**Kick-off memo: pool cleaner**

We make booster pumps, hose sets and fittings for in-ground pools. Dealers who buy them from us get the matching cleaner from someone else, and then often the next pump too. I want our own: a three-wheeled pressure-side pool cleaner, driven by water alone. Plan for 40,000 a year.

**Supply**
- Our pump gives 2.1 bar at the cleaner. Use no more than 1.0 l/s.
- Our 9.4 m hose set stays as it is. It ends in soft PVC hose, 15 mm bore and 20 mm outside.
- Nothing electrical in the pool.

**Work**
- Travel at 0.25 to 0.35 m/s and tow the hose with a 5 N pull.
- Pass a 34 mm object from the inlet to the debris store.
- Hold at least 2 litres of wet leaves (0.3 kg under water). The owner empties it without tools.
- Loosen dirt in corners up to 0.7 m away from the body.
- Stay upright with every wheel on the floor.

**Handling**
- Dry mass up to 3.2 kg.
- With store, hoses and anything trailing taken off, fit a carton of 450 x 250 x 360 mm inside.
- Survive a 50 N lift by hand, full of water, and being set down on one wheel with the same load. Trailing parts take a 30 N tug.

**Life**
- 2,000 running hours in chlorinated, sandy water down to 3 m, and in full sun.
- A dealer replaces every wearing part with a screwdriver and pliers.

**Cost**
- Factory cost of 50 dollars, packed, without the hose set.

Our shop does sheet metal, extrusion, machining, injection and blow moulding, thermoforming, wire forming and plastic welding. Suppliers cover castings, springs, sewn goods, rubber, sintered parts, cold-formed parts, foam, bearings, electronics and fasteners.

## Design

**What 2.1 bar has to do**

Water must drive the wheels, lift debris, push the cleaner along and stir the corners. I allow 0.3 bar of loss, which leaves 1.8 bar at the nozzles, or √(2 × 180,000 / 1000) = 19 m/s. With a discharge factor of 0.92, a 3.2 mm nozzle then passes 8.04 mm² × 19 m/s × 0.92 = 0.14 l/s. Six of them take 0.84 l/s, inside the 1.0 allowed: one for the drive, three for lifting, one for thrust and one for the corners.

Towing at 5 N on a 185 mm tyre takes 5 × 0.0925 = 0.46 N m at the axle.

**Two wheels on the right, one on the left**

All three wheels are driven, and none steers. With a symmetrical tricycle, a square hit on a wall can leave it pushing there. I put two wheels in tandem on the right, 195 mm apart, and one on the left between them. The right front tyre leads the left one by 120 mm, so it touches first and the left wheel drives the body round. The nose is skewed by 28 degrees to follow.

The carton limits the tyres. Two 220 mm tyres with a 10 mm gap would fill its 450 mm. At 185 mm the pair takes 380 mm.

**A fast jet and a slow axle**

The drive jet strikes a 78 mm paddle turbine 35 mm from its axis. Stalled, that gives 0.14 × 19 × 0.035 = 0.093 N m. A single 5 to 1 stage would give 0.47 N m, which is 5 N at the tyre only when stalled. A single 25 to 1 stage with a 15-tooth pinion needs 375 teeth, a 375 mm gear at module 1.

Two stages of 15 to 75 teeth give 25 to 1 on 45 mm centres. The train folds back, so the turbine runs free on the same cross shaft that it drives. I estimate 750 rpm at the turbine and 30 rpm at the wheels, with 0.6 N m running and 2.0 N m stalled at the axle. Churning the water takes over half of the turbine's torque. That is poor efficiency, but it limits the speed without a governor.

At stall the last mesh carries 2.0 / 0.0375 = 53 N. On a 5 mm face with a form factor near 0.33, that is 32 MPa, about half of acetal's yield. Running at 0.6 N m it is 10 MPa, under the 20 or so that acetal bears for millions of turns. The drive gear sits on four splines, and its round hub is the journal of the main bearing, so no bearing runs on splines. Spent nozzle water flows out of the gear case past the cross shaft, and by a 4 mm hole at each low point, which keeps sand out.

The cross shaft is 6.3 mm 316 steel. The core of its splined ends is a 4.24 mm circle. Taken alone, it sees about 133 MPa of shear at stall, which cold-drawn bar carries, as it yields in shear at 200 or more.

**Reaching the tandem wheels**

Gears could span the 120 and 75 mm to the right-hand axles, but they need two idlers with their own shafts and bearings, and a case against sand. Two T5 belts on equal 30-tooth pulleys do it instead, 390 and 300 mm long and 4 mm wide. If one wheel takes the whole stall torque, its belt pulls 2.0 / 0.0239 = 84 N. The supplier must confirm that rating.

Each stub axle sits in an acetal block that slides 2 mm either way under a steel plate, to set the tension. Drawn right out, the rear block stops 0.3 mm short of the frame's wall.

**A 34 mm way past the nozzles**

Three jets point up the throat and draw water and debris with them, so nothing turns in the debris path. One central nozzle would be simpler, but an 8 mm nozzle in a 57.15 mm bore leaves 24.6 mm each side. I put two nozzles at the rear edge and one at the front. Their water boxes stand 35.0 mm apart, as 34.0 mm would leave no margin for play in the fits.

Debris goes up a vacuum tube into a mesh bag, which is lighter than a rigid canister and lets the water out. A dam of tape across the bag keeps leaves in its rear pocket. Hook-and-loop tape opens it.

**Water in from the top**

The hose joins above the cover, on three barbs under a taper-threaded nut. A feed pipe beside the vacuum tube carries the water down to a welded manifold. At its O-ring, 2.1 bar lifts the 30.4 mm pipe with 726 mm² × 0.21 = 152 N, so two screwed lugs hold it down.

Three soft tubes, 9.5 by 12.7 mm, run on barbs under cable ties to the front nozzle, the thrust jet and the tail. The thrust jet pushes with 0.14 × 19 = 2.7 N. It swivels 12 degrees each way in a ball seat. Its reaction passes through the ball's centre, so O-ring friction holds it. The tail is about 0.9 m of hose that whips under its own jet, and an M5 screw throttles it. Its connector goes through the rear wall from inside, so a tug bears on a flange and not on a screw.

**Keeping every wheel down**

A float on a grooved arm holds the top up, and it moves in 3 mm steps for trim. But the float and the thrust jet also unload the rear wheel. A 316 block at the right rear works against them: 51.8 cm³ × 8.0 = 0.41 kg. It is sawn from flat bar, which needs no casting pattern and doesn't rust.

**What is moulded, and what is steel**

At 40,000 a year nearly everything is injection moulded, with draft on the deep walls.
- ASA makes the base, wheels, pipes and manifold, as it stands up to sun.
- The top cover and its insert are ABS. It costs less and weathers worse, but the cover unclips for replacement.
- The frame is glass-filled polypropylene: stiff, and it doesn't swell in water as polyamide would, so the bearing seats hold their size.
- Gears, blocks and thrust jet are acetal. The float is HDPE, and the tyres are TPU.
- Both tandem wheels come from one mould. Their pulleys are wide enough for either belt track, so one mould serves there too.

The stub axles are cold headed. Nine acetal ball bearings with 316 balls run in water, with no grease or seals. Bearings, belts, clips, screws, O-rings and hoses are bought.

**Building it, and taking it apart**

Manifold, weight and rear fittings go into the base first. The drive is built complete on the bench: bearings, gears, shafts, belts and the two tandem wheels. It drops in as one unit on three screws. Then come the gear cover, feed pipe, vacuum tube, left wheel, top cover, float, tail, bag and hose.

The price of this is service. The tandem wheels' pulleys lie behind the base's wall, so changing a belt means taking out both pipes and lifting the drive.

**Check against the brief**

- Supply: met by working, at 0.84 l/s or a little less, since the long tail loses pressure. The hose fits its spigot. Nothing is electrical.
- Speed: π × 0.185 × 0.5 = 0.29 m/s. To be tested, as 30 rpm is an estimate.
- Pull: 0.6 / 0.0925 = 6.5 N at the tyres, plus 2.7 N of thrust. To be tested, as grip depends on the suction under the base.
- 34 mm object: to be tested. The way from inlet to bag is 35.0 mm at its narrowest, between the water boxes. Play round their screws can take 2 × 0.25 = 0.5 mm of it, which leaves 34.5 mm. The base's floor is only 11 mm off the pool floor, so hard lumps thicker than that may never reach the inlet. The low base serves suction, but whether such lumps must come off the floor is a question for the buyer, still unanswered. If they must, the base has to ride higher.
- Store: about 2.6 litres, to be measured. It opens without tools.
- Corners: the tail reaches about 0.9 m. Its sweep is to be tested.
- Wheels on the floor: missed, as the hose pulls from too high. I estimate 0.375 N m holding the rear wheel down against 0.35 N m lifting it with the jet level. That margin is thin, and rests on an estimate. Aiming the jet up helps, but the weights and lifts under water must be worked out, and the block made heavier if they use it up. The hose isn't in that sum: 5 N at 0.3 m is 1.5 N m lifting the right front wheel. The level jet takes back 2.7 × 0.154 = 0.42 N m, and the steel block nothing, as it lies behind the line through the other two wheels. The hose must pull from lower down, at a height to be worked out once the suction is measured; its new run may crowd the float and the thrust jet, and the bag, now tied to the hose, needs another hold.
- Mass: met, with a 2.5 kg budget and about 2.7 kg when the pieces are added up, of the 3.2 allowed.
- Carton: met at about 400 x 218 x 319 mm in 450 x 250 x 360, over float, tyres and hose spigot, and at 418 mm long with the float set right back.
- Lift: the feed pipe's two screws would share 152 + 50 N, about 1.5 MPa on their threads. The whole path is to be tested.
- Set down on one wheel: a stub axle sees 50 × 43.8 / 24.5 = 89 MPa, and even soft 316 yields only at about 205. Wheels, cross shaft, axle blocks and frame are to be tested.
- 30 N tug: to be tested at the hose clamp.
- Depth: 0.03 MPa × 37 / 3 = 0.4 MPa in the float's shell, where HDPE yields at about 25. Its weld is to be leak-tested.
- 2,000 hours: to be tested, above all bearings, belts and the ABS cover in sun. If the ABS doesn't last, cover and insert must be ASA too.
- Service: to be tested. Screws and clips need only the two tools, but the pressed bearings may need more, and belts are slow to reach. So tandem wheels, turbine and frame are sold as spares with their bearings in, which costs the dealer more.
- Cost: not costed. It must be added up, packed, against the 50 dollars before release. Shared wheel and pulley moulds, the ABS cover, headed axles and the sawn weight serve it.

The model that follows doesn't have the lower hose or the bag's new hold. I won't release it before both are put right.

design.py (build123d, millimetres) builds the pieces and their assembly, and ends with product, the parts list, where each made piece names the folder of its shop programs. Its other words: bodies: what moves as one, the first standing still; joins: how the copies of a body hold; joints: a tree, each at 0 in the pose drawn; holds_by: the pair that keeps a setting, or hand, or load; couples: gears, screws, belts and cables; rolls: how it runs on the floor; order: each copy with the way it comes from, and how far; show: about six seconds of the product at work; comes_out: pulls right out; along: threaded on before the wire is fixed; limbs: a latch, tab or flap that bends as part of its piece; yearly: how many are made in a year; spec: the ratings, loads, sizes and flows of such a product; drives: what moves each axis; tools: tool points with their payload; tolerances: datums, sizes and fits that matter, by piece. Part 1 of 3:

FILE: design.py
"""Three-wheeled pressure-side pool cleaner. x points to its left, y to its rear; the origin lies under the vacuum tube."""

import math
from functools import cache

from build123d import *


WALL = 2.4
DRAFT = 1.0
CORE_DRAFT = 0.6
PLAY = 0.1
END_PLAY = 0.5

# Wheels and axles
TYRE_D, TYRE_W = 185, 26
LIP_R = 82.4
RIM_D, RIM_W, TYRE_BORE, INNER_LIP_R = 181.6, 21, 179.2, 85.5  # the tyre is stretched on by 1.3 %
AXLE_Z = TYRE_D / 2
WHEEL_X = 96
CROSS_Y = 39
FRONT_SPAN, REAR_SPAN = 120, 75
FRONT_Y, REAR_Y = CROSS_Y - FRONT_SPAN, CROSS_Y + REAR_SPAN
FRONT_TURN, REAR_TURN, LEFT_TURN = 108, 90, 18
CAP_D, CAP_SEAT_D, CAP_Z = 35, 32, 7.4
HUB_FLOOR = 1.5
FINGER_X, FINGER_HALF, FINGER_T, FINGER_BARB = 15.1, 3.5, 1.2, 0.6  # the hubcap's two snap fingers
SWIRL_TOP = [(84, 4), (68, -3), (54, -6), (40, -4), (30, 9), (26, 35), (28, 60), (38, 79), (50, 91), (64, 102), (84, 117)]
SWIRL_STEP = [(84, 6), (68, 0), (54, 0), (42, 6), (35, 21), (33, 38), (37, 58), (43, 71), (50, 80), (64, 97), (84, 115)]
SWIRL_RISE = 1.6

# 1/4 inch shafts in R4A, R4 (small) and R6 (main) bearings, with DIN 6799 size 5 clips and an ISO 7089 M6 washer
BEARING_BORE, BEARING_D, BEARING_W = 6.35, 19.05, 5.5
SMALL_BEARING_D, SMALL_BEARING_W = 15.88, 5
MAIN_BEARING_BORE, MAIN_BEARING_D, MAIN_BEARING_W = 9.53, 22.23, 7.1
SHAFT_D, JOURNAL_D = 6.3, 6.45
SPLINE_W, SPLINE_PLAY, SPLINE_RUN_OUT = 3, 0.12, 1.5
GROOVE_D, CLIP_D, CLIP_T = 5, 11, 0.7
GROOVE_W = CLIP_T + 0.05
WASHER_BORE, WASHER_D, WASHER_T = 6.4, 12, 1.6
PRESS = 0.08
SEAT_R, SMALL_SEAT_R, MAIN_SEAT_R, WASHER_SEAT_R = ((d - PRESS) / 2 for d in (BEARING_D, SMALL_BEARING_D, MAIN_BEARING_D, WASHER_D))
SHIELD_D, SHIELD_T = 22, 1.4
SHAFT_END = WHEEL_X + 6.5
WHEEL_CLIP_X = WHEEL_X + HUB_FLOOR + SHIELD_T + END_PLAY

# Reverted spur train, 25 to 1
MODULE, PINION_TEETH, GEAR_TEETH, SHIFT, BACKLASH = 1, 15, 75, 0.3, 0.2
GEAR_CENTRES = MODULE * (PINION_TEETH + GEAR_TEETH) / 2
COMPOUND_Y = CROSS_Y - GEAR_CENTRES
GEAR_W, WEB_RECESS = 5, 1.3
TURBINE_D, TURBINE_BLADES = 78, 20
TURBINE_X, TURBINE_DISC_X, COMPOUND_X, DRIVE_GEAR_X = 40.2, 48.6, 51.8, 58.4
WASHER_X = DRIVE_GEAR_X - END_PLAY
TURBINE_NOSE = WASHER_X - 2 * PLAY

# T5 belts on three equal pulleys
BELT_PITCH, BELT_W, PULLEY_TEETH = 5, 4, 30
PITCH_R = PULLEY_TEETH * BELT_PITCH / (2 * math.pi)
PULLEY_R = PITCH_R - 0.42
TRACK_W, FLANGE_T, FLANGE_D = 4.7, 1.2, 51
PULLEY_X = -62.3  # leaves room to slip a belt between the outer flange and the base
PULLEY_W = 2 * TRACK_W + FLANGE_T
NECK_END, NECK_SEAT_D = -39.5, 23

# Base
HALF_W, FLOOR_Z = 74, 11
NOSE_RIGHT_Y, NOSE_LEFT_Y, BACK_RIGHT_Y, BACK_LEFT_Y = -134, -54, 161, 123
TOWER_HALF, TOWER_Y, TOWER_FRONT_Y, TOWER_TOP = 24.4, 172, 149, 171
TOWER_WALL = 2.7
BELLY_RIGHT = [(NOSE_RIGHT_Y + 2, 66, 25), (-60, FLOOR_Z, 25)]
BELLY_LEFT = [(NOSE_LEFT_Y + 2, 48, 30), (-18, FLOOR_Z, 25)]
EDGE_R, HEEL_RISE = 6, 0.62
BELLY_REAR = [(52, FLOOR_Z, 10), (66, 29, 6), (102, 31, 20)]
KEEL = [(44, FLOOR_Z + 1), (100, 14, 30), (138, 22, 20), (TOWER_Y - 0.6, 62, 14)]
INLET_D = 57.15
THROAT_D, THROAT_TOP = 66.4, 62
DRAINS = [(-58, -28), (-58, 28), (56, 4), (56, 34)]  # in the lowest part of the floor

# The weight lies at the rear and holds the rear wheel down against the float's lift and the thrust jet's push
WEIGHT_W, WEIGHT_H, WEIGHT_FOOT, WEIGHT_MITRE = 38, 35, 20, 50
WEIGHT_AT, WEIGHT_Z = (-36.6, 94), 36.5
WEIGHT_POST = WEIGHT_H - 4.2

# Frame
FRAME_Z, FRAME_FLOOR, FRAME_TOP = 84, 86.5, 106
FRAME_RIGHT, FRAME_LEFT, FRAME_BACK = -55, 67, 135.4
WELL_WALL, WELL_RIGHT, WELL_LEFT, WELL_BACK = 35.8, 38.3, 64.4, 84
LEFT_SHOULDER_X = 65.3
LEFT_SEAT_X, MAIN_SEAT_X = LEFT_SHOULDER_X + BEARING_W, LEFT_SHOULDER_X + MAIN_BEARING_W
FRAME_OPENINGS = [
    [(-35, -66, 30), (31, -66, 34), (31, 33, 2), (-35, 33, 2)],
    [(-35, 42.6, 2), (33, 42.6, 2), (33, 118, 8), (-35, 118, 30)],
]
FRAME_SCREWS, POST_D = [(-33, -84), (-36, 151), (56, 103)], 8.6
TURBINE_POCKET_R, COMPOUND_POCKET_R, COMPOUND_POCKET_X, POCKET_WALL = 41.3, 40.6, 50.2, 2.2
HOOD_FRONT_SCREW, HOOD_REAR_SCREW = (43, -48), (47, 89)
HOOD_R, HOOD_SMALL_R, HOOD_T, HOOD_LEFT = 44, 42, 2, 67.6
BLOCK_X, BLOCK_W, BLOCK_H = -46.7, 11, 12
BLOCK_SCREWS, BLOCK_TRAVEL, PLATE_T = (-9.5, 31.5), 2, 1.2
NECK_X = -WHEEL_X - NECK_END

# No. 8 and No. 6 tapping screws
BIG, BIG_PILOT, BIG_HOLE = 4.2, 3.3, 4.7
SMALL, SMALL_PILOT, SMALL_HOLE = 3.5, 2.75, 4

# Manifold and jets
MANIFOLD_Z, BARB_Z, LID_Z = 34, 41.5, 47.6
SEAT_Z = LID_Z + WALL
FEED_Y = 61
SOCKET_TOP, LUG_T = 72, 4.5
FEED_LUGS_X = (-26, 26)
TONGUE_HALF, FRONT_JET_HALF = 13, 8
BOX_FLOOR, SPINE_T = 3, 2.2
MANIFOLD_PLAN = [(-TONGUE_HALF, 17, 7), (TONGUE_HALF, 17, 7), (TONGUE_HALF, 38, 3), (21, 46, 6), (21, 66, 3), (52, 66, 4.5), (52, 82, 4.5), (-21, 82, 4.5), (-21, 46, 6), (-TONGUE_HALF, 38, 3)]
FRONT_JET_PLAN = [(-FRONT_JET_HALF, -48.5, 4.5), (FRONT_JET_HALF, -48.5, 4.5), (FRONT_JET_HALF, -18, 7), (-FRONT_JET_HALF, -18, 7)]
MANIFOLD_SCREWS, FRONT_JET_SCREW = [(-27, 77), (29, 50)], (-14.5, -43)
REAR_JETS, FRONT_JET, TURBINE_JET = [(-6, 23.3), (6, 23.3)], (0, -24), (44, 74)
JET_D, JET_TOP = 3.2, 64
BARB_D, BARB_BORE, BARB_L, BARB_X, FRONT_BARB_Y = 9.5, 6, 16, 9, -40.5
BARB_RIDGE = 0.55
TUBE_D, TUBE_BORE = 12.7, 9.5

# Tower fittings
THRUST_Z, TAIL_Z = 154, 114
BALL_R, BALL_HOLE_D, BALL_Y = 8.3, 18, 165.2
BALL_SEAL_BORE, BALL_SEAL_Y, CORD = 14, BALL_Y - 3.9, 2
RETAINER_SCREWS, TAIL_SCREW = [(-15, 158), (15, 158), (0, 137)], (0, 126)
THRUST_ELBOW_Y, TAIL_ELBOW_Y, ELBOW_REACH, ELBOW_DROP = 142.5, 157, 12, 8
SPIGOT_D, CONNECTOR_D = 10, 12.4
THROTTLE_Y, THROTTLE_X, THROTTLE_BOSS_D, TAIL_BARB_Y = 182, 13, 10.2, 190

# Masts
MAST_TOP, MAST_WALL, MAST_RING_Z = 277, 2, 119
MAST_SCREWS_Y, MAST_SCREWS_Z = 39.5, (150, 184, 218)
MAST_LUG_X = -42
WINDOW_HALF, WINDOW_Z = 7.5, (258, 271)
CATCH_HALF, CATCH_Z, SLIT = 13, (208.2, 252), 2
FEED_D, FEED_BORE, KNEE_Z, LEAN = 30.4, 26, 255, 13
STUB_R, STUB_L = 12.6, 10
ARM_D, ARM_END, ARM_PITCH = 13, 158, 3
PIP_Y = ARM_END - 7 * ARM_PITCH  # the groove that the float is clicked into
FLOAT_D, FLOAT_Y, FLOAT_Z, FLOAT_FRONT, FLOAT_REAR = 74, 160, 231, 58, 66
FLOAT_WALL, FLOAT_TUBE_WALL = 3, 2.2
BAND_TOP, COLLAR_TOP, COLLAR_BORE, COLLAR_NECK_D = 297, 327, 58, 61.6
LATCH_HALF, LATCH_SLIT = 6, 1.6
LEADER_D, LEADER_BORE, LEADER_FROM = 20, 15, 36
SHANK_D, SPIGOT_BARBS, SPIGOT_END = 16, (44.5, 51, 57.5), 64
SWOLLEN_D = math.sqrt(LEADER_D**2 - LEADER_BORE**2 + SHANK_D**2)
NUT_D, NUT_L, NUT_FLANGE, NUT_FROM = 30, 14, 3, 43
NUT_BORE, NUT_PITCH, NUT_BITE, NUT_TAPER = 21, 3, 0.5, 1.2

# Top cover
COVER_T = 2.3
DECK = {
    -81: [(4, 106), (20, 127), (52, 139), (-55, 138), (-22, 134), (15, 136), (55, 141), (86, 156), (118, 166), (146, 159)],
    -54: [(4, 106), (18, 125), (42, 136), (-52, 138), (-20, 139), (15, 142), (55, 147), (86, 156), (118, 163), (146, 160)],
    -27: [(4, 106), (15, 123), (33, 135), (-47, 141), (-16, 145), (18, 149), (55, 154), (86, 159), (118, 163), (146, 163)],
    0: [(3, 106), (11, 122), (25, 136), (-42, 144), (-13, 149), (20, 153), (55, 157), (86, 160), (118, 163), (146, 164)],
    27: [(3, 106), (10, 124), (25, 140), (-31, 148), (-6, 152), (24, 155), (56, 158), (86, 160), (118, 162), (146, 163)],
    54: [(2, 106), (8, 123), (21, 137), (-23, 147), (1, 153), (28, 157), (58, 159), (86, 160), (118, 160), (146, 159)],
    81: [(1, 106), (6, 121), (16, 134), (-14, 147), (7, 154), (32, 158), (60, 159), (86, 158), (118, 155), (146, 151)],
}
FIN_PLAN = [(8, -72), (27, -54), (38, -28), (42, 8), (40.5, 47), (34, 97), (30, 138), (28.6, 180)]
FIN_NOSE, FIN_EDGE, FIN_BLEND = -75, 3.5, 4
FIN_CREST = [(-80, 138), (-69, 159), (-52, 185), (-30, 209), (0, 229), (42, 243), (90, 248)]
FIN_HOLLOW = [(97, 242), (100, 223), (111, 203), (135, 189), (166, 184)]
SLOT_FRONT, SLOT_REAR = 16.5, 21

# Bag: each row holds a point of the outer seam, one of the inner seam, the bulge, and how pinched the seams are
CLOTH, TAPE_T, TAPE_OUT, SEAM_W = 0.5, 2, 7, 6
NECK_R = COLLAR_NECK_D / 2
CUFF_R, BAG_FOOT, CUFF_LAP = NECK_R + CLOTH, COLLAR_TOP + 0.5, 8  # the panels lap over the cuff
CUFF_TOP = BAG_FOOT + CUFF_LAP
BAG = [
    (-CUFF_R, CUFF_TOP, CUFF_R, CUFF_TOP, CUFF_R, 0.5), (-36, 352, 32, 345, 30.5, 0.55), (-46, 375, 36, 354, 30, 0.75),
    (-55, 404, 47, 360, 28, 1), (-59, 447, 62, 365, 33, 1), (-56, 497, 79, 371, 38, 1), (-43, 548, 96, 376, 42, 1),
    (-15, 598, 114, 380, 43, 1), (25, 638, 132, 385, 41, 1), (72, 655, 150, 389, 35, 1), (116, 664, 168, 393, 25, 1),
    (154, 669, 185, 396, 14, 1), (182, 672, 199, 398, 5, 1), (201, 674, 211, 401, 1.05, 1),
]
BAG_CORNERS = (225, 676), (240, 409)
DART, DART_W, DART_BLEND, POCKET_SLACK = [(47, 358), (49, 380), (56, 428), (61, 472)], 11, 19, 0.2
CLOSURE = [(224, 678), (221, 602), (225, 505), (233, 435), (239, 406)]
TIE_AT, TIE_RISE, TIE_TAB, LOOP_W = (-28, 186, 464), 28, 42, 10
TIE_TAB_X, TIE_HOOK = 12, 3

# Sweep tail
TAIL_D, TAIL_BORE, TAIL_FLUTES = 16, 9.5, 12
RING_D, RING_BORE, RING_W = 38, 22, 11
SLEEVE_D, SLEEVE_L = 23.5, 28
SCRUBBER_D, SCRUBBER_BORE, SCRUBBER_L = 56, 21, 78
TAIL_LIE = RING_D / 2 - (RING_BORE - TAIL_D) / 2
TAIL = [
    (0, TAIL_BARB_Y + 0.5, TAIL_Z), (0, 247, TAIL_Z, 36), (-8, 250, 18, 30), (-58, 213, 13, 24), (-126, 259, TAIL_LIE, 60),
    (-150, 312, TAIL_LIE, 40), (-145, 370, TAIL_LIE, 36), (-88, 424, TAIL_LIE, 60), (23, 467, TAIL_LIE, 50), (57, 505, TAIL_LIE, 30),
    (60, 554, TAIL_LIE, 40), (3, 608, 20, 60), (-39, 635, SCRUBBER_D / 2, 40), (-119, 684, SCRUBBER_D / 2),
]
# Places on the tail: the leg, and how far along it; for a ring, also how far it slides to the sleeve on each side
SLEEVES = [(3, 34), (4, 34), (5, 25), (6, 52), (7, 25), (7, 60), (7, 93), (8, 26), (10, 57), (11, 25), (12, 22), (12, 79)]
RINGS = [(5, 0, -1.8, 3.1), (7, 0, -4.8, 3.9), (8, 0, -3.8, 4.3), (11, 2, -2.5, 4.1), (12, 1, -7.5, 2.3)]

TO_LEFT = Location(Plane.YZ)
TO_RIGHT = Location(Plane((0, 0, 0), (0, -1, 0), (-1, 0, 0)))
TO_REAR = Location(Plane((0, 0, 0), (1, 0, 0), (0, 1, 0)))
UPRIGHT = (Align.CENTER, Align.CENTER, Align.MIN)


def slope(depth, angle=DRAFT):
    return depth * math.tan(math.radians(angle))


def polar(radius, angle):
    return radius * math.cos(math.radians(angle)), radius * math.sin(math.radians(angle))


def bent(points, radii, closed):
    """Lines from point to point, with an arc at each corner that has a radius."""
    turns = []
    for k, (point, radius) in enumerate(zip(points, radii)):
        if not radius:
            turns.append((point, None, point))
            continue
        back, on = (points[k - 1] - point).normalized(), (points[(k + 1) % len(points)] - point).normalized()
        half = math.radians(back.get_angle(on)) / 2
        reach = radius / math.tan(half)
        turns.append((point + back * reach, point + (back + on).normalized() * radius * (1 / math.sin(half) - 1), point + on * reach))
    edges = []
    for k, (start, middle, end) in enumerate(turns):
        if middle is not None:
            edges.append(Edge.make_three_point_arc(start, middle, end))
        if closed or k + 1 < len(turns):
            edges.append(Edge.make_line(end, turns[(k + 1) % len(turns)][0]))
    return Wire(edges)


def outline(corners, plane=Plane.XY):
    """A flat face through corners (u, v) or (u, v, radius)."""
    return Face(bent([plane.from_local_coords(c[:2]) for c in corners], [c[2] if len(c) > 2 else 0 for c in corners], True))


def route(corners):
    """The centre line of a hose through corners (x, y, z) or (x, y, z, radius)."""
    return bent([Vector(c[:3]) for c in corners], [c[3] if len(c) > 3 else 0 for c in corners], False)


def inset(corners, by):
    """The corners of an outline whose sides have moved inward."""
    points = [Vector(c[:2]) for c in corners]
    hand = math.copysign(1, sum(a.cross(b).Z for a, b in zip(points, points[1:] + points[:1])))
    moved = []
    for k, corner in enumerate(corners):
        come, go = (points[k] - points[k - 1]).normalized(), (points[(k + 1) % len(points)] - points[k]).normalized()
        point = points[k] + Vector(0, 0, hand).cross(come + go) * (by / (1 + come.dot(go)))
        radius = [max(r - by * math.copysign(1, hand * come.cross(go).Z), 0.4) for r in corner[2:]]
        moved.append((point.X, point.Y, *radius))
    return moved


def rectangle(u0, v0, u1, v1, *radius):
    return [(u0, v0, *radius), (u1, v0, *radius), (u1, v1, *radius), (u0, v1, *radius)]


def between(first, second):
    return Solid.make_loft([first.outer_wire(), second.outer_wire()], ruled=True)


def drafted(corners, start, end, angle=DRAFT, plane=Plane.XY):
    """A prism that has the given outline at start and narrows toward end."""
    straight, way = prism(corners, start, end, plane), plane.z_dir * math.copysign(1, end - start)
    sides = [face for face in straight.faces() if abs(face.normal_at().dot(way)) < 0.5]
    return straight.draft(sides, Plane(plane.offset(start).origin, z_dir=way), angle)


def prism(corners, start, end, plane=Plane.XY):
    return Solid.extrude(outline(corners, plane.offset(start)), plane.z_dir * (end - start))


def rod(start, end, d, end_d=None):
    """A cylinder or cone from one point to another."""
    way = Vector(end) - Vector(start)
    seam = Vector(0, 1, 0) if abs(way.normalized().Y) < 0.9 else Vector(0, 0, 1)
    plane = Plane(start, seam - way.normalized() * seam.dot(way.normalized()), way)
    return Solid.make_cylinder(d / 2, way.length, plane) if end_d in (None, d) else Solid.make_cone(d / 2, end_d / 2, way.length, plane)


def pilot(mouth, end, d):
    """A cored hole for a tapping screw: d a third of the way in, and drafted."""
    taper = 2 * slope(math.dist(mouth, end), 0.52)
    return rod(mouth, end, d + taper / 3, d - 2 * taper / 3)


def turned(profile, origin=(0, 0, 0), way=(0, 0, 1)):
    """A solid of revolution from (radius, height) corners."""
    way = Vector(way).normalized()
    seam = Vector(0, 1, 0) if abs(way.Y) < 0.9 else Vector(0, 0, 1)
    seam = (seam - way * seam.dot(way)).normalized()
    return Solid.revolve(outline(profile, Plane(origin, seam, seam.cross(way))), 360, Axis(origin, way))


def curve(points, plane=Plane.XY, tangents=None):
    return Edge.make_spline([plane.from_local_coords(p) for p in points], tangents and [plane.from_local_coords(t) - plane.origin for t in tangents])


def beside(points, by):
    """Points of a curve, moved to its right-hand side."""
    line = curve(points)
    run = [0]
    for a, b in zip(points, points[1:]):
        run.append(run[-1] + math.dist(a, b))
    ways = [line.tangent_at(r / run[-1]) for r in run]
    return [(p[0] + by * w.Y, p[1] - by * w.X) for p, w in zip(points, ways)]


def blend(rows, place):
    """A row of numbers between the given ones, from the four nearest."""
    k, t = int(place), place % 1
    near = [rows[min(max(k + i, 0), len(rows) - 1)] for i in (-1, 0, 1, 2)]
    shares = [t * (t * (2 - t) - 1) / 2, (t * t * (3 * t - 5) + 2) / 2, t * (t * (4 - 3 * t) + 1) / 2, t * t * (t - 1) / 2]
    return [sum(share * value for share, value in zip(shares, values)) for values in zip(*near)]


def closed(edges):
    """A face from edges in their order; gaps between them are bridged by lines."""
    ring = []
    for edge, following in zip(edges, edges[1:] + edges[:1]):
        ring.append(edge)
        if (edge @ 1 - following @ 0).length > 1e-5:
            ring.append(Edge.make_line(edge @ 1, following @ 0))
    return Face(Wire(ring))


def splined(play=0.0):
    """The section of the cross shaft's ends, which have four splines; with play, that of a hub's bore."""
    r, half = (SHAFT_D + play) / 2, (SPLINE_W + play) / 2
    tip = math.sqrt(r * r - half * half)
    spline = [Edge.make_line((half, -half), (tip, -half)), Edge.make_three_point_arc((tip, -half), (r, 0), (tip, half))]
    return closed([edge.rotate(Axis.Z, turn) for turn in (0, 90, 180, 270) for edge in spline])


# ---------------------------------------------------------------- Base and covers


def nose_y(x):
    return NOSE_RIGHT_Y + (NOSE_LEFT_Y - NOSE_RIGHT_Y) * (x + HALF_W) / (2 * HALF_W)


def back_y(x):
    """The rear wall: square on the right, slanted on the left."""
    return BACK_RIGHT_Y - (BACK_RIGHT_Y - BACK_LEFT_Y) * (x + math.hypot(x, 6)) / (2 * HALF_W)


def stations(wall):
    """Where base and cover take their sections: x, and how far the outline is drawn in there to round the sides."""
    radius = EDGE_R - wall
    ends = [(HALF_W - EDGE_R + radius * math.sin(t), radius * (1 - math.cos(t))) for t in map(math.radians, (0, 20, 40, 60, 80))]
    half = [(x, 0) for x in (9, 18, 27, 36, 45, 53, 59.5, 63.5, 66)] + ends
    return [(x, 1.1 * wall + drawn) for x, drawn in [(-x, d) for x, d in half[::-1]] + [(0, 0)] + half]


def leaning(x, lean):
    """The plane of a section: it leans in toward the middle, the more the further out it stands."""
    return Plane((x, 0, AXLE_Z), (0, 1, 0), (1, 0, slope(x / HALF_W, lean)))


@cache
def hull(wall):
    """The tray and its keel: the outside, or with a wall the room inside."""
    top, sections = AXLE_Z + 12, []
    for x, drawn in stations(wall):
        share, back = (x + HALF_W) / (2 * HALF_W), back_y(x)
        front = [tuple(a + (b - a) * part for a, b in zip(right, left)) for right, left, part in zip(BELLY_RIGHT, BELLY_LEFT, (share, share * share))]
        heel = (back - 1.6, BELLY_REAR[-1][1] + (back - BELLY_REAR[-1][0]) * HEEL_RISE, 11)
        corners = inset([(nose_y(x) - 0.4, top), *front, *BELLY_REAR, heel, (back + 0.5, top)], drawn)
        sections.append(outline([(y, z - AXLE_Z, *r) for y, z, *r in corners], leaning(x, -DRAFT)).outer_wire())
    with BuildPart() as keel:
        corners = inset([(KEEL[0][0], top), *KEEL, (TOWER_Y, AXLE_Z), (TOWER_Y, top + 1)], wall * TOWER_WALL / WALL)
        add(prism(corners, -40, 40, Plane.YZ))
        add(drafted(rectangle(-TOWER_HALF + wall * 1.25, 0, TOWER_HALF - wall * 1.25, 200), AXLE_Z, 0) + prism(rectangle(-TOWER_HALF + wall * 1.25, 0, TOWER_HALF - wall * 1.25, 200), AXLE_Z, 120), mode=Mode.INTERSECT)
    return Solid.make_loft(sections) + keel.part


def tower_face(z):
    """The inner face of the tower's rear wall, which leans back for draft."""
    return TOWER_Y - TOWER_WALL + slope(z - AXLE_Z, 0.5)


def posts():
    """The base's screw posts: place and height."""
    return [(p, FRAME_Z) for p in (*FRAME_SCREWS, HOOD_FRONT_SCREW)] + [(p, LID_Z) for p in (*MANIFOLD_SCREWS, FRONT_JET_SCREW)] + [(WEIGHT_AT, WEIGHT_Z + WEIGHT_POST)]


def underside(x, y):
    return min(point.Z for point, _ in hull(0).find_intersection_points(Axis((x, y, 0), (0, 0, 1))))


def tower_holes():
    """The seat of the thrust jet's ball, holes for four screws, and a keyhole that the tail connector passes with its throttle boss."""
    face = tower_face(THRUST_Z)
    edge = math.sqrt(BALL_R**2 - (face - BALL_Y) ** 2) + 0.03
    seat = [(0, TOWER_Y - 4), (edge, TOWER_Y - 4), (edge, face + 0.8), (BALL_HOLE_D / 2, TOWER_Y), (BALL_HOLE_D / 2, TOWER_Y + 1), (0, TOWER_Y + 1)]
    holes = [(0, TAIL_Z, CONNECTOR_D + 0.3), *[(x, z, SMALL_HOLE) for x, z in (*RETAINER_SCREWS, TAIL_SCREW)]]
    half = THROTTLE_BOSS_D / 2 + 0.2
    slot = prism(rectangle(0, TAIL_Z - half, THROTTLE_X + 0.4, TAIL_Z + half, 1), 4 - TOWER_Y, -1 - TOWER_Y, Plane.XZ)
    return [turned(seat, (0, 0, THRUST_Z), (0, 1, 0)), slot, *[rod((x, TOWER_Y - 4, z), (x, TOWER_Y + 1, z), d) for x, z, d in holes]]


def jet_slots():
    """Where the venturi jets reach into the throat."""
    return [drafted(rectangle(-half - PLAY, way * 20, half + PLAY, way * 37), MANIFOLD_Z - PLAY, THROAT_TOP + 1, -3 * DRAFT) for half, way in ((TONGUE_HALF, 1), (FRONT_JET_HALF, -1))]


def make_base():
    rise = TOWER_TOP - AXLE_Z
    lean, room = slope(rise, 0.55), TOWER_HALF - WALL * 1.25
    with BuildPart() as inside:
        # throat, screw posts and the feet of the tower's sides
        add(turned([(0, 0), (47, 0), (47, FLOOR_Z + WALL), (34.3, FLOOR_Z + WALL + 1, 9), (THROAT_D / 2 + 0.5, MANIFOLD_Z), (THROAT_D / 2, THROAT_TOP), (0, THROAT_TOP)]))
        for (x, y), top in posts():
            add(rod((x, y, top), (x, y, 0), POST_D, POST_D + 2 * slope(top, 0.9)))
        for side in (-1, 1):
            add(drafted(rectangle(side * room, TOWER_FRONT_Y, side * TOWER_HALF, TOWER_Y), AXLE_Z, 30, -DRAFT))
        # seat of the weight
        x, y = WEIGHT_AT
        floor, cheek = BELLY_REAR[-1][1], x - WEIGHT_W / 2 - 1.2
        for rib in (x - 13, x + 9):
            add(drafted(rectangle(rib - 0.9, y - WEIGHT_FOOT / 2, rib + 0.9, y + WEIGHT_FOOT / 2), floor, WEIGHT_Z))
        add(drafted(rectangle(cheek - 1, y - WEIGHT_FOOT / 2, cheek + 1, y + 22), floor, WEIGHT_Z + 12, 0.6))
    with BuildPart() as base:
        add(hull(0))
        split(bisect_by=Plane.XY.offset(AXLE_Z), keep=Keep.BOTTOM)
        add(hull(WALL) - inside.part, mode=Mode.SUBTRACT)
        # tower, with a ledge for the cover
        foot, head = Plane.XY.offset(AXLE_Z), Plane.XY.offset(TOWER_TOP)
        outside = rectangle(-TOWER_HALF, TOWER_FRONT_Y, TOWER_HALF, TOWER_Y), rectangle(-TOWER_HALF + lean, TOWER_FRONT_Y + 2, TOWER_HALF - lean, TOWER_Y)
        add(between(*map(outline, outside, (foot, head))))
        hollow = rectangle(-room, 140, room, tower_face(AXLE_Z)), rectangle(-room - lean, 140, room + lean, tower_face(TOWER_TOP))
        add(between(*map(outline, hollow, (foot, head))), mode=Mode.SUBTRACT)
        for side in (-1, 1):
            add(prism(rectangle(side * (TOWER_HALF - 1), TOWER_FRONT_Y - 1 if side > 0 else BACK_RIGHT_Y - 1, side * FIN_PLAN[-1][0], TOWER_Y - 1), AXLE_Z - WALL, AXLE_Z))
        add(tower_holes(), mode=Mode.SUBTRACT)
        # bell mouth, inlet and socket of the vacuum tube
        socket = mast_r(SEAT_Z) + PLAY
        bell = [(42, 0), (42, FLOOR_Z), (31.7, FLOOR_Z + 1.6, 11), (31, LID_Z)]
        inlet = [(INLET_D / 2, LID_Z), (INLET_D / 2, SEAT_Z)]
        seat = [(socket, SEAT_Z), (socket + 0.16, THROAT_TOP - 0.6), (socket + 0.7, THROAT_TOP), (socket + 0.7, THROAT_TOP + 1)]
        add(turned([(0, 0), *bell, *inlet, *seat, (0, THROAT_TOP + 1)]), mode=Mode.SUBTRACT)
        add(jet_slots(), mode=Mode.SUBTRACT)
        for (x, y), top in posts():
            add(pilot((x, y, top + 1), (x, y, top - 15), BIG_PILOT), mode=Mode.SUBTRACT)
            if top - 17 > underside(x, y) + 3:
                add(rod((x, y, top - 17), (x, y, 0), 4.6, 4.6 + 2 * slope(top - 17, 0.9)), mode=Mode.SUBTRACT)
        for x, y in DRAINS:
            add(drafted(rectangle(x - 2.5, y - 8, x + 2.5, y + 8, 2), FLOOR_Z + 2 * WALL, FLOOR_Z - 1, 0.6), mode=Mode.SUBTRACT)
        add(hub_notches(), mode=Mode.SUBTRACT)
    return base.part


def hub_notches():
    """Where the three wheel hubs pass between base and cover."""
    return [rod((side * (HALF_W - 3.8), y, AXLE_Z), (side * (HALF_W + 1), y, AXLE_Z), 30) for side, y in ((-1, FRONT_Y), (-1, REAR_Y), (1, CROSS_Y))]


def deck_row(x):
    first, second, *_ = DECK
    return [blend(line, (x - first) / (second - first)) for line in zip(*DECK.values())]


@cache
def skirt(wall):
    """The cover's shoulders, which rise toward the rear and over the gears."""
    sections = []
    for x, drawn in stations(wall):
        plane, row, front, back = leaning(x, 2), deck_row(x), nose_y(x), back_y(x)
        squeeze = (back - 55) / (BACK_RIGHT_Y - 55)
        points = [(front - 0.8, AXLE_Z - 12), (front, AXLE_Z), *[(front + ahead, z) for ahead, z in row[:3]], *[(min(y, 55 + (y - 55) * squeeze), z) for y, z in row[3:]]]
        points = [plane.from_local_coords((y, z - AXLE_Z)) for y, z in beside(points, drawn)]
        top = Edge.make_spline(points, parameters=[0, 12, 26, 48, 72, 100, 130, 163, 199, 226, 254, 278])
        rear = Edge.make_line(*[plane.from_local_coords((back - drawn - slope(h, 3), h)) for h in (row[-1][1] - AXLE_Z - 14, -12)])
        sections.append(closed([top, Edge.make_spline([top @ 1, rear @ 0], [top % 1, rear % 0]), rear]).outer_wire())
    return Solid.make_loft(sections)


def fin_side(wall):
    """The fin seen from the side: its crest, and the hollow under the float."""
    crest, hollow = curve(beside(FIN_CREST, wall), Plane.YZ), curve(beside(FIN_HOLLOW, wall), Plane.YZ)
    back = Edge.make_line((0, TOWER_Y - 1.4 - wall, FIN_HOLLOW[-1][1] - 5.5), (0, TOWER_Y - 0.4 - wall, AXLE_Z - 8))
    foot = Edge.make_line(back @ 1, (0, (crest @ 0).Y, AXLE_Z - 8))
    blends = [Edge.make_spline([a @ 1, b @ 0], [a % 1, b % 0]) for a, b in ((crest, hollow), (hollow, back))]
    return closed([crest, blends[0], hollow, blends[1], back, foot])


@cache
def fin(wall):
    """The boat-shaped crest round both masts."""
    sections = []
    for z in (AXLE_Z - 6, 260):
        points = [(-x, y) for x, y in FIN_PLAN[::-1]] + [(0, FIN_NOSE)] + FIN_PLAN
        points = beside(points, -wall - slope(z - AXLE_Z, 1.2))
        sections.append(closed([Edge.make_spline([(x, y, z) for x, y in points], parameters=[-278, -236, -195, -144, -105, -69, -38, -10, 0, 10, 38, 69, 105, 144, 195, 236, 278])]))
    with BuildPart() as crest:
        add(between(*sections))
        extrude(fin_side(wall), 60, both=True, mode=Mode.INTERSECT)
        flank = crest.faces().sort_by(SortBy.AREA)[-1]
        fillet([e for e in flank.edges() if e.center().Z > AXLE_Z], FIN_EDGE - wall)
    return crest.part


def cover_body(wall):
    """Shoulders and fin, blended into each other: the outside, or with a wall the room inside."""
    with BuildPart() as body:
        add(skirt(wall) + fin(wall))
        split(bisect_by=Plane.XY.offset(AXLE_Z - wall), keep=Keep.TOP)
        flank, deck = body.faces().filter_by(GeomType.BSPLINE).sort_by(SortBy.AREA)[-2:]
        fillet([edge for edge in flank.edges() if any(edge.is_same(other) for other in deck.edges())], FIN_BLEND + wall)
    return body.part


def slot_plan(gap):
    """The opening behind the feed pipe, which the rear insert closes."""
    return [(-SLOT_FRONT + gap, FEED_Y), (SLOT_FRONT - gap, FEED_Y), (SLOT_REAR - gap, TOWER_Y + 8), (-SLOT_REAR + gap, TOWER_Y + 8)]


def cover_openings():
    """For the vacuum tube, the feed pipe, the rear insert and the tower."""
    return [
        rod((0, 0, 190), (0, 0, 260), 2 * mast_r(MAST_TOP) + 1, 2 * mast_r(MAST_TOP) - 0.4),
        rod((0, FEED_Y, 230), (0, FEED_Y, 260), 2 * SLOT_FRONT - 0.2, 2 * SLOT_FRONT - 1),
        drafted(slot_plan(-0.6), TOWER_TOP, 260, 0.6),
        drafted(rectangle(-TOWER_HALF - 0.4, TOWER_Y - 8, TOWER_HALF + 0.4, TOWER_Y + 4), AXLE_Z - 1, TOWER_TOP + 0.5, 0.6),
    ]


def make_top_cover():
    with BuildPart() as cover:
        add(cover_body(0))
        # ledge under the vacuum tube's catch
        ledge = CATCH_Z[0] + 0.22
        add(rod((0, 0, ledge), (0, 0, ledge - 10), 2 * mast_r(ledge) + 5, 2 * mast_r(ledge) + 9) & drafted(rectangle(-CATCH_HALF + 1, -40, CATCH_HALF - 1, -20), ledge - 10, ledge))
        add(cover_body(COVER_T), mode=Mode.SUBTRACT)
        for opening in cover_openings():
            add(opening, mode=Mode.SUBTRACT)
        add(hub_notches(), mode=Mode.SUBTRACT)
    return cover.part


def arm_hole():
    return rod((0, 90, FLOAT_Z), (0, 110, FLOAT_Z), ARM_D + 1.6, ARM_D + 2.2)


def make_rear_insert():
    low = RETAINER_SCREWS[0][1] - 16
    with BuildPart() as insert:
        extrude(fin_side(0), 30, both=True)
        extrude(fin_side(COVER_T), 31, both=True, mode=Mode.SUBTRACT)
        add(drafted(slot_plan(-0.3), TOWER_TOP + 1, 260, 0.6), mode=Mode.INTERSECT)
        # tab behind the tower
        tab = [(TOWER_Y, low), (TOWER_Y + COVER_T + 0.3, low), (TOWER_Y + COVER_T + 0.3, TOWER_TOP + 4.5, 2), (TOWER_Y - 3, TOWER_TOP + 6), (TOWER_Y - 3, TOWER_TOP + 1), (TOWER_Y, TOWER_TOP + 1)]
        add(prism(tab, -30, 30, Plane.YZ) & drafted(rectangle(-SLOT_REAR, 160, SLOT_REAR, 190), TOWER_TOP + 8, low - 1, 0.6))
        add(rod((0, FEED_Y, 230), (0, FEED_Y, 260), 2 * SLOT_FRONT + 1.4, 2 * SLOT_FRONT + 2.2), mode=Mode.SUBTRACT)
        add(prism(rectangle(-30, 40, 30, FEED_Y + 9), 200, 260), mode=Mode.SUBTRACT)
        add(arm_hole(), mode=Mode.SUBTRACT)
        add(rod((0, TOWER_Y - 1, THRUST_Z), (0, TOWER_Y + 4, THRUST_Z), BALL_HOLE_D), mode=Mode.SUBTRACT)
        for x, z in RETAINER_SCREWS[:2]:
            add(rod((x, TOWER_Y - 1, z), (x, TOWER_Y + 4, z), SMALL_HOLE), mode=Mode.SUBTRACT)
    return insert.part


# ---------------------------------------------------------------- Wheels: z points outward, from the tyre's middle


def swirl(edge, hand, grown=0.0, z=0.0):
    """The three-armed swirl from one of its edges, given as (radius, angle). The two sides of the cleaner have opposite hands."""
    edges = [beside([polar(r, a + turn) for r, a in edge], grown) for turn in (0, 120, 240)]
    return closed([Edge.make_spline([(x, hand * y, z) for x, y in points], parameters=[0, 18, 33, 47, 60, 73, 85, 100, 115, 133, 160]) for points in edges])


def dish(rise, outer=82):
    """All that lies under the wheel's domed face, lifted by rise."""
    face = Edge.make_three_point_arc(*[(r, 0, 6.2 + rise - (r * r - 324) / 2300) for r in (18, 50, outer)])
    return Solid.revolve(closed([face, Edge.make_line((outer, 0, -2), (18, 0, -2))]), 360, Axis.Z)


@cache
def wheel_disc(hand):
    rim, edge = RIM_D / 2, RIM_W / 2
    with BuildPart() as disc:
        add(dish(0, 77))
        for steps, line, outer in ((1, SWIRL_STEP, 77.4), (2, SWIRL_TOP, 77.6)):
            add(between(swirl(line, hand, 2.2, 2), swirl(line, hand, -2.2, 10)) & dish(steps * SWIRL_RISE, outer))
        add(dish(-2.1, 83), mode=Mode.SUBTRACT)
        add(between(swirl(SWIRL_TOP, hand, 1, 0), swirl(SWIRL_TOP, hand, -3, 9)) & dish(2 * SWIRL_RISE - 2.6, 70), mode=Mode.SUBTRACT)
        lip = [(74.5, 2.4), (80.6, 12.3, 0.6), (LIP_R - 0.5, 12.3), (LIP_R, edge)]
        tyre_seat = [(rim - 0.5, edge), (rim, edge - 2), (rim, edge - 5), (rim - 0.32, -edge)]
        back = [(rim - 2.6, -edge), (rim - 2.9, 8.4), (81.6, 8.4), (77.2, 1.2), (74.5, 1.2)]
        add(turned(lip + tyre_seat + back))
        # pocket of the hubcap, with a window for each of its fingers
        pocket = [(CAP_SEAT_D / 2 - 0.1, HUB_FLOOR), (CAP_SEAT_D / 2 + 0.1, CAP_Z)]
        recess = [(CAP_D / 2 + 0.5, CAP_Z), (CAP_D / 2 + 0.6, 9), (19.4, 8.4)]
        add(turned([(3, HUB_FLOOR), *pocket, *recess, (18.6, HUB_FLOOR - WALL, 1), (3, HUB_FLOOR - WALL)]))
        inner, outer, half = FINGER_X - FINGER_T - FINGER_BARB - PLAY, FINGER_X + PLAY, FINGER_HALF + 2 * PLAY
        for side in (-1, 1):
            add(drafted(rectangle(side * inner, -half, side * outer, half), HUB_FLOOR - WALL - PLAY, HUB_FLOOR + PLAY), mode=Mode.SUBTRACT)
    return disc.part


def spline_mouth(z, way):
    """The lead-in of a splined bore."""
    return rod((0, 0, z), (0, 0, z + way * 0.5), SHAFT_D + 1.2, SHAFT_D - 0.4)


def make_tandem_wheel():
    seat, shoulder = SEAT_R, PULLEY_W / 2 - PULLEY_X - WHEEL_X
    with BuildPart() as wheel:
        add(wheel_disc(-1))
        add(turned([(0, 0), (12.4, 0), (12.15, shoulder), (NECK_SEAT_D / 2 + 0.07, shoulder), (NECK_SEAT_D / 2 - 0.07, NECK_END + 0.4), (NECK_SEAT_D / 2 - 0.4, NECK_END), (0, NECK_END)]))
        # key of the pulley and both bearing seats
        add(drafted(rectangle(10.5, -1.5, 12.4, 1.5), shoulder, NECK_END + 1, 0.6))
        outer_seat = [(seat + 0.4, HUB_FLOOR + 1), (seat + 0.4, HUB_FLOOR), (seat, HUB_FLOOR - 0.4), (seat, HUB_FLOOR - BEARING_W), (8.2, HUB_FLOOR - BEARING_W)]
        inner_seat = [(8.55, NECK_END + BEARING_W), (seat, NECK_END + BEARING_W), (seat, NECK_END + 0.4), (seat + 0.4, NECK_END), (seat + 0.4, NECK_END - 1)]
        add(turned([(0, HUB_FLOOR + 1), *outer_seat, *inner_seat, (0, NECK_END - 1)]), mode=Mode.SUBTRACT)
    return wheel.part


def make_single_wheel():
    end = MAIN_SEAT_X + PLAY - WHEEL_X
    with BuildPart() as wheel:
        add(wheel_disc(1))
        add(turned([(0, HUB_FLOOR), (6.3, HUB_FLOOR), (6, end + 0.3), (5.7, end), (0, end)]))
        for turn in range(30, 390, 60):
            web = between(outline(rectangle(5, -1, 17.5, 1), Plane.XY.offset(-0.5)), outline(rectangle(5, -0.7, 6.6, 0.7), Plane.XY.offset(-15)))
            add(web.rotate(Axis.Z, turn))
        # bore for the cross shaft's splines, drafted from its mouth
        bore = [splined(SPLINE_PLAY + more).rotate(Axis.Z, -LEFT_TURN).translate((0, 0, z)).outer_wire() for z, more in ((end, 0.34), (end + 17, 0), (HUB_FLOOR, 0))]
        add(Solid.make_loft(bore, ruled=True), mode=Mode.SUBTRACT)
        add(spline_mouth(end, 1), mode=Mode.SUBTRACT)
    return wheel.part


def make_tyre():
    """A channel, whose two lips wrap the edges of the rim."""
    tread, rim, side, edge = TYRE_D / 2, TYRE_BORE / 2, TYRE_W / 2, RIM_W / 2
    with BuildPart() as tyre:
        outer = [(rim, edge), (LIP_R, edge), (LIP_R + 0.3, side, 0.6), (tread - 0.3, side, 3)]
        inner = [(tread - 0.3, -side, 3), (INNER_LIP_R + 0.3, -side, 0.6), (INNER_LIP_R, -edge), (rim, -edge)]
        revolve(outline([*outer, (tread, 0, 100), *inner], Plane.XZ), Axis.Z)
    return tyre.part


def make_bearing_shield():
    bore = SHAFT_D / 2 + PLAY
    with BuildPart() as shield:
        revolve(outline([(bore, 0), (4.7, 0), (5, 0.4), (SHIELD_D / 2, 0.4), (SHIELD_D / 2, SHIELD_T, 0.4), (bore, SHIELD_T)], Plane.XZ), Axis.Z)
    return shield.part


BARB_FACE_Z = HUB_FLOOR - WALL - PLAY
BARB_TIP_Z = BARB_FACE_Z - 0.4


def make_hubcap():
    spigot, root, end = CAP_SEAT_D / 2 - 0.15, CAP_Z + 0.5, BARB_TIP_Z - 1.8
    with BuildPart() as cap:
        crown = [(0, CAP_Z + 2.5), (7, CAP_Z + 2.5, 60), (CAP_D / 2, CAP_Z + 2, 0.8), (CAP_D / 2, CAP_Z + 0.25), (spigot + 0.3, CAP_Z)]
        revolve(outline([*crown, (spigot - 1.4, CAP_Z), (spigot - 1.6, CAP_Z + 0.3), (0, CAP_Z + 0.6)], Plane.XZ), Axis.Z)
        # two arcs centre it, and two fingers reach through the hub's floor
        arcs = turned([(spigot, CAP_Z), (spigot - 0.05, CAP_Z - 1.6), (spigot - 0.4, CAP_Z - 2), (spigot - 1.3, CAP_Z - 2), (spigot - 1.4, CAP_Z)])
        add(arcs - drafted(rectangle(-20, -FINGER_HALF - 2.5, 20, FINGER_HALF + 2.5), CAP_Z, 0, -DRAFT))
        back = FINGER_X - FINGER_T
        hook = [(FINGER_X, root), (FINGER_X, BARB_FACE_Z), (FINGER_X + FINGER_BARB, BARB_TIP_Z), (FINGER_X - 0.3, end), (back + slope(root - end), end), (back, root)]
        finger = prism(hook, -5, 5, Plane.XZ) & drafted(rectangle(0, -FINGER_HALF, 20, FINGER_HALF), root, end)
        add([finger, finger.rotate(Axis.Z, 180)])
    return cap.part


# ---------------------------------------------------------------- Masts, float and bag

LEANING = Location((0, FEED_Y, KNEE_Z), (-LEAN, 0, 0))


def mast_r(z):
    """The vacuum tube's outer radius: it widens upward from the inlet."""
    return INLET_D / 2 + MAST_WALL + slope(z - SEAT_Z, CORE_DRAFT)


def across(corners, start, end, angle=DRAFT):
    """A drafted prism along x, from an outline in y and z."""
    return drafted(corners, start, end, angle, Plane.YZ)


def lug(root, screw_x, y, foot, rise):
    """A foot for an upright screw, with a gusset on each side; it runs along x from within a pipe's wall."""
    end, top = screw_x + math.copysign(5.5, screw_x), foot + LUG_T
    gusset = prism([(root, foot + 1), (end, foot + 1), (end, top), (root, foot + rise)], -y - 8, -y + 8, Plane.XZ)
    cheeks = [across(rectangle(y + side * 5, foot, y + side * 7, foot + rise + 2), root, end, CORE_DRAFT) & gusset for side in (-1, 1)]
    return [across(rectangle(y - 7, foot, y + 7, top), root, end, CORE_DRAFT), *cheeks]


def mast_bore():
    return turned([(0, SEAT_Z), (INLET_D / 2, SEAT_Z), (mast_r(MAST_TOP - 0.6) - MAST_WALL, MAST_TOP - 0.6), (mast_r(MAST_TOP) - MAST_WALL + 0.5, MAST_TOP), (0, MAST_TOP)])


def mast_lug_hole():
    return rod((MAST_LUG_X, 0, SEAT_Z - 1), (MAST_LUG_X, 0, FRAME_FLOOR + LUG_T + 0.5), BIG_HOLE)

def make_vacuum_tube():
    low, high = CATCH_Z
    with BuildPart() as tube:
        ring = [(mast_r(MAST_RING_Z - 1), MAST_RING_Z - 1), (mast_r(MAST_RING_Z) + 2.2, MAST_RING_Z), (mast_r(MAST_RING_Z) + 2.2, MAST_RING_Z + 7), (mast_r(MAST_RING_Z + 8), MAST_RING_Z + 8)]
        add(turned([(0, SEAT_Z), (mast_r(SEAT_Z) - 0.4, SEAT_Z), (mast_r(SEAT_Z + 0.6), SEAT_Z + 0.6), *ring, (mast_r(MAST_TOP), MAST_TOP), (0, MAST_TOP)]))
        # flange for the feed pipe
        first, last = MAST_SCREWS_Z[0], MAST_SCREWS_Z[-1]
        add(across(rectangle(28, first - 7, 45, last + 7, 3), 0, -2.8))
        for z in MAST_SCREWS_Z:
            add(rod((0, MAST_SCREWS_Y, z), (-10.8, MAST_SCREWS_Y, z), 7.6, 7.2))
        for z in (first + 17, last - 17):
            add(across(rectangle(24, z - 1.2, 45, z + 1.2), 0, -20) & prism([(0, 20), (0, 45), (-2.8, 45), (-20, 25)], z - 2, z + 2))
        # lug on the frame
        for solid in lug(-29, MAST_LUG_X, 0, FRAME_FLOOR - PLAY, 20):
            add(solid)
        add(mast_lug_hole(), mode=Mode.SUBTRACT)
        # catch of the top cover: a ramp with three finger ribs
        thumb = [(0, low), (mast_r(low) + 2.2, low), (mast_r(low) + 2.2, low + 2)]
        for z in (low + 4, low + 8, low + 12):
            swell = mast_r(z) + 2.2 * (low + 22 - z) / 20
            thumb += [(swell - 0.5, z - 0.8), (swell + 0.2, z + 0.4), (swell + 0.1, z + 1.6)]
        thumb += [(mast_r(low + 16) + 0.2, low + 17), (mast_r(high) - 0.5, high), (0, high)]
        add(turned(thumb) & prism(rectangle(-CATCH_HALF - 1, -40, CATCH_HALF + 1, -20), low - 1, high))
        add(mast_bore(), mode=Mode.SUBTRACT)
        edge = CATCH_HALF + SLIT
        slits = [(-edge, high), (-edge, low - SLIT), (edge, low - SLIT), (edge, high), (CATCH_HALF, high), (CATCH_HALF, low + 0.15), (-CATCH_HALF, low + 0.15), (-CATCH_HALF, high)]
        add(drafted(slits, 24, 38, -0.6, Plane.XZ), mode=Mode.SUBTRACT)
        # line round the tube, level with the tongue's root
        add(turned([(mast_r(high) + 0.3, high + 0.3), (mast_r(high) - 0.3, high + 0.9), (mast_r(high) + 0.3, high + 1.5)]), mode=Mode.SUBTRACT)
        # above its ribs the tongue is thinned, so that it bends along its length
        thinned = [(mast_r(low) + 1.2, low + 15), (mast_r(low + 21) - 0.6, low + 21), (mast_r(high) - 0.6, high - 0.6), (mast_r(high) + 1, high)]
        add(turned(thinned) & prism(rectangle(-CATCH_HALF - 1, -40, CATCH_HALF + 1, -20), low, high), mode=Mode.SUBTRACT)
        for side in (-1, 1):
            add(across(rectangle(-WINDOW_HALF, WINDOW_Z[0], WINDOW_HALF, WINDOW_Z[1], 1), side * 28, side * 36, -DRAFT), mode=Mode.SUBTRACT)
        for z in MAST_SCREWS_Z:
            add(pilot((0, MAST_SCREWS_Y, z), (-11.5, MAST_SCREWS_Y, z), SMALL_PILOT), mode=Mode.SUBTRACT)
    return tube.part


def feed_bores():
    """The long bore from below, whose tip leans toward the stub, and the hollow of the float arm."""
    bore = rod((0, FEED_Y, SEAT_Z), (0, FEED_Y, KNEE_Z - 5), FEED_BORE, 21.2) + rod((0, FEED_Y, KNEE_Z - 7), (0, FEED_Y + 1.1, KNEE_Z + STUB_L + 4), 20.8, 18.1)
    return bore, rod((0, FEED_Y + FEED_D / 2, FLOAT_Z), (0, ARM_END + 1, FLOAT_Z), 7.1, 8.6)


def feed_lug_holes():
    return [rod((x, FEED_Y, SEAT_Z), (x, FEED_Y, SOCKET_TOP + LUG_T + 0.5), BIG_HOLE) for x in FEED_LUGS_X]


def spigot_bore():
    socket = [(STUB_R + 0.4, 0), (STUB_R + 0.14, 0.4), (STUB_R + 0.04, STUB_L + 0.3), (11.9, STUB_L + 0.3)]
    return turned([(0, 0), *socket, (11.8, 16), (7.4, 22), (7.25, LEADER_FROM - 5), (6.1, LEADER_FROM - 2), (5.8, SPIGOT_END), (0, SPIGOT_END)])


def make_feed_spigot():
    # a piece of its own, cemented over the pipe's stub, as the mould's cores can't lean
    r, cup = SHANK_D / 2, FEED_D / 2 - 0.2
    neck = [(LEADER_D / 2, 24), (LEADER_D / 2, LEADER_FROM - 0.6), (r + 0.6, LEADER_FROM - 0.4), (r, LEADER_FROM + 0.4)]
    # three barbs, which the nut presses the hose onto
    barbs = [corner for z in SPIGOT_BARBS for corner in ((r, z), (r + 0.5, z + 0.1), (r + 0.5, z + 0.8), (r, z + 4))]
    with BuildPart() as spigot:
        add(turned([(0, 0), (cup - 0.6, 0), (cup, 6), (cup, 18, 2), *neck, *barbs, (r - 0.8, SPIGOT_END), (0, SPIGOT_END)]))
        add(spigot_bore(), mode=Mode.SUBTRACT)
    return spigot.part


def make_feed_pipe():
    r, foot = FEED_D / 2, SEAT_Z + 2
    with BuildPart() as pipe:
        flange = [(r, SOCKET_TOP), (18.5, SOCKET_TOP), (18.5, SOCKET_TOP + 2.6), (r, SOCKET_TOP + 3.2)]
        ring = [(r, MAST_RING_Z - 1), (r + 1.5, MAST_RING_Z), (r + 1.5, MAST_RING_Z + 6), (r, MAST_RING_Z + 7)]
        add(turned([(0, foot), (r - 0.7, foot), (r, foot + 1.5), *flange, *ring, (r - 0.9, KNEE_Z + 5), (0, KNEE_Z + 5)], (0, FEED_Y, 0)))
        # square shoulder and leaning stub for the spigot
        split(bisect_by=Plane(LEANING), keep=Keep.BOTTOM)
        add(turned([(0, 0), (STUB_R + 0.1, 0), (STUB_R, STUB_L - 0.5), (STUB_R - 0.4, STUB_L), (0, STUB_L)]).moved(LEANING))
        # two lugs that hold it down against the pressure, and the flange for the vacuum tube
        for x in FEED_LUGS_X:
            for solid in lug(math.copysign(12, x), x, FEED_Y, SOCKET_TOP, 18):
                add(solid)
        first, last = MAST_SCREWS_Z[0], MAST_SCREWS_Z[-1]
        add(across(rectangle(34.6, first - 7, FEED_Y - 12, last + 7, 3), 0, 2.8))
        # float arm, grooved where the float grips
        arm = [(0, 11), (ARM_D / 2, 11)]
        for y in range(ARM_END - 11 * ARM_PITCH, ARM_END, ARM_PITCH):
            arm += [(ARM_D / 2 - 0.4 * (len(arm) > 2), y - FEED_Y), (ARM_D / 2 + 0.25, y - FEED_Y + 0.9), (ARM_D / 2 + 0.25, y - FEED_Y + 2)]
        add(turned(arm + [(ARM_D / 2 - 0.6, ARM_END - FEED_Y), (0, ARM_END - FEED_Y)], (0, FEED_Y, FLOAT_Z), (0, 1, 0)))
        add(list(feed_bores()), mode=Mode.SUBTRACT)
        add(feed_lug_holes(), mode=Mode.SUBTRACT)
        for z in MAST_SCREWS_Z:
            add(rod((-1, MAST_SCREWS_Y, z), (4, MAST_SCREWS_Y, z), SMALL_HOLE), mode=Mode.SUBTRACT)
    return pipe.part


def egg(length, wall, fullness):
    """Half an egg along z, from its widest circle."""
    a, b = FLOAT_D / 2 - wall, length - wall
    points = [(a * math.cos(t) ** fullness - slope(b * math.sin(t)) * math.cos(t), b * math.sin(t) ** fullness) for t in (k * math.pi / 16 for k in range(8))]
    side = curve(points + [(0, b)], Plane.XZ, [(-slope(1), 1), (-1, 0)])
    return Solid.revolve(closed([side, Edge.make_line((0, 0, b), (0, 0, 0))]), 360, Axis.Z)


PIP_Z, FLOAT_WAIST = FLOAT_Y - PIP_Y, ARM_D / 2 + 0.35
FLOAT_BORE_R = FLOAT_WAIST + slope(PIP_Z, CORE_DRAFT)


def float_half(length, fullness, front):
    """A shell with a tube through it. Both end in one plane, so that a flat hot plate melts both seams at once."""
    bore, tube = FLOAT_BORE_R, 2 * (FLOAT_BORE_R + FLOAT_TUBE_WALL)
    with BuildPart() as half:
        add(egg(length, 0, fullness))
        # bead along the seam; the half millimetre that the weld takes off each half stays on
        add(turned([(0, 0), (FLOAT_D / 2 + 0.4, 0), (FLOAT_D / 2 + 0.35, 1.2), (FLOAT_D / 2 - 0.5, 1.7), (0, 1.7)]))
        add(egg(length, FLOAT_WALL, fullness) - rod((0, 0, -1), (0, 0, length), tube, tube + 1.3), mode=Mode.SUBTRACT)
        if front:
            add(turned([(0, 0), (bore, 0), (FLOAT_WAIST, PIP_Z), (FLOAT_WAIST + slope(length - PIP_Z, CORE_DRAFT), length), (0, length)]), mode=Mode.SUBTRACT)
            # two pips click from groove to groove of the arm, which sets the trim
            crest = ARM_D / 2 - 0.1
            pips = turned([(crest, PIP_Z - 0.25), (crest + 0.6, PIP_Z - 1.1), (crest + 0.6, PIP_Z + 1.1), (crest, PIP_Z + 0.25)])
            add(pips & prism(rectangle(-2, -10, 2, 10), 0, length))
        else:
            add(rod((0, 0, 0), (0, 0, length + 1), 2 * bore, 2 * (bore + slope(length, CORE_DRAFT))), mode=Mode.SUBTRACT)
    return half.part


def make_float_front():
    return float_half(FLOAT_FRONT, 0.8, True)


def make_float_rear():
    return float_half(FLOAT_REAR, 0.95, False)


def collar_bores():
    """The collar's bore widens toward both ends."""
    waist, ends = (COLLAR_BORE / 2 - 0.35, BAND_TOP + 2), [(COLLAR_BORE / 2, COLLAR_TOP + 1), (COLLAR_BORE / 2 + 0.15, WINDOW_Z[0] - 3)]
    return [turned([(0, waist[1]), waist, end, (0, end[1])]) for end in ends]


def make_bag_collar():
    outer, plug = mast_r(MAST_TOP), mast_r(WINDOW_Z[0]) - MAST_WALL - PLAY
    low, high = WINDOW_Z
    with BuildPart() as collar:
        spigot = [(plug - 0.5, low - 2), (plug, low - 1), (plug, MAST_TOP - 0.1)]
        belt_line = [(plug + 0.6, MAST_TOP), (outer, MAST_TOP + 0.3), (outer, BAND_TOP - 0.3), (NECK_R + 0.4, BAND_TOP)]
        # two barbs bite into the cuff under the clamp ring
        barbs = [corner for z in (BAND_TOP + 8, BAND_TOP + 16) for corner in ((NECK_R, z), (NECK_R + 0.2, z + 0.2), (NECK_R, z + 2.4))]
        neck = [(NECK_R, BAND_TOP + 0.1), *barbs, (NECK_R, COLLAR_TOP - 0.6), (NECK_R - 0.5, COLLAR_TOP)]
        add(turned([(0, low - 2), *spigot, *belt_line, *neck, (0, COLLAR_TOP)]))
        # below its short plug only the two latches are left
        for side in (-1, 1):
            add(prism(rectangle(-40, side * (LATCH_HALF + 1), 40, side * 40), low - 3, high - 1), mode=Mode.SUBTRACT)
            add(across(rectangle(-LATCH_HALF, MAST_TOP - 1, LATCH_HALF, BAND_TOP - 3), side * 28, side * 36, -DRAFT) - rod((0, 0, low), (0, 0, BAND_TOP), 2 * plug), mode=Mode.SUBTRACT)
            for edge in (-1, 1):
                add(across(rectangle(edge * LATCH_HALF, low - 3, edge * (LATCH_HALF + LATCH_SLIT), BAND_TOP - 3), side * 26, side * 36, -DRAFT), mode=Mode.SUBTRACT)
            button = turned([(0, low + 0.6), (plug - 0.1, low + 0.6), (outer - 0.5, low + 5), (outer - 0.5, high - 0.2), (0, high - 0.2)])
            add(button & across(rectangle(0.6 - LATCH_HALF, low, LATCH_HALF - 0.6, high), side * 27, side * 36))
        add(collar_bores(), mode=Mode.SUBTRACT)
    return collar.part


def make_clamp_ring():
    bore, outer, high = NECK_R + CLOTH - 0.1, 34, COLLAR_TOP - BAND_TOP
    with BuildPart() as ring:
        add(turned([(0, 0), (outer - 0.4, 0), (outer, 0.5), (outer - 0.3, high - 0.4), (outer - 0.7, high), (0, high)]))
        # finger ribs over each latch
        for turn in (-9, -3, 3, 9, 171, 177, 183, 189):
            add(drafted(rectangle(outer - 1, -0.9, outer + 0.8, 0.9), 0.5, 12).rotate(Axis.Z, turn))
        # raised pad at the front
        add(rod((0, 0, 0.5), (0, 0, high), 2 * outer + 2, 2 * outer + 1.4) & drafted(rectangle(2, -40, 22, -20), 0, high, 0.6))
        add(turned([(0, 0), (bore - 0.15, 0), (bore + 0.13, high - 0.6), (bore + 0.7, high), (0, high)]), mode=Mode.SUBTRACT)
    return ring.part


def make_bag_cuff():
    with BuildPart() as cuff:
        add(turned(rectangle(NECK_R - 0.05, BAND_TOP + 2, CUFF_R, CUFF_TOP)))
    return cuff.part
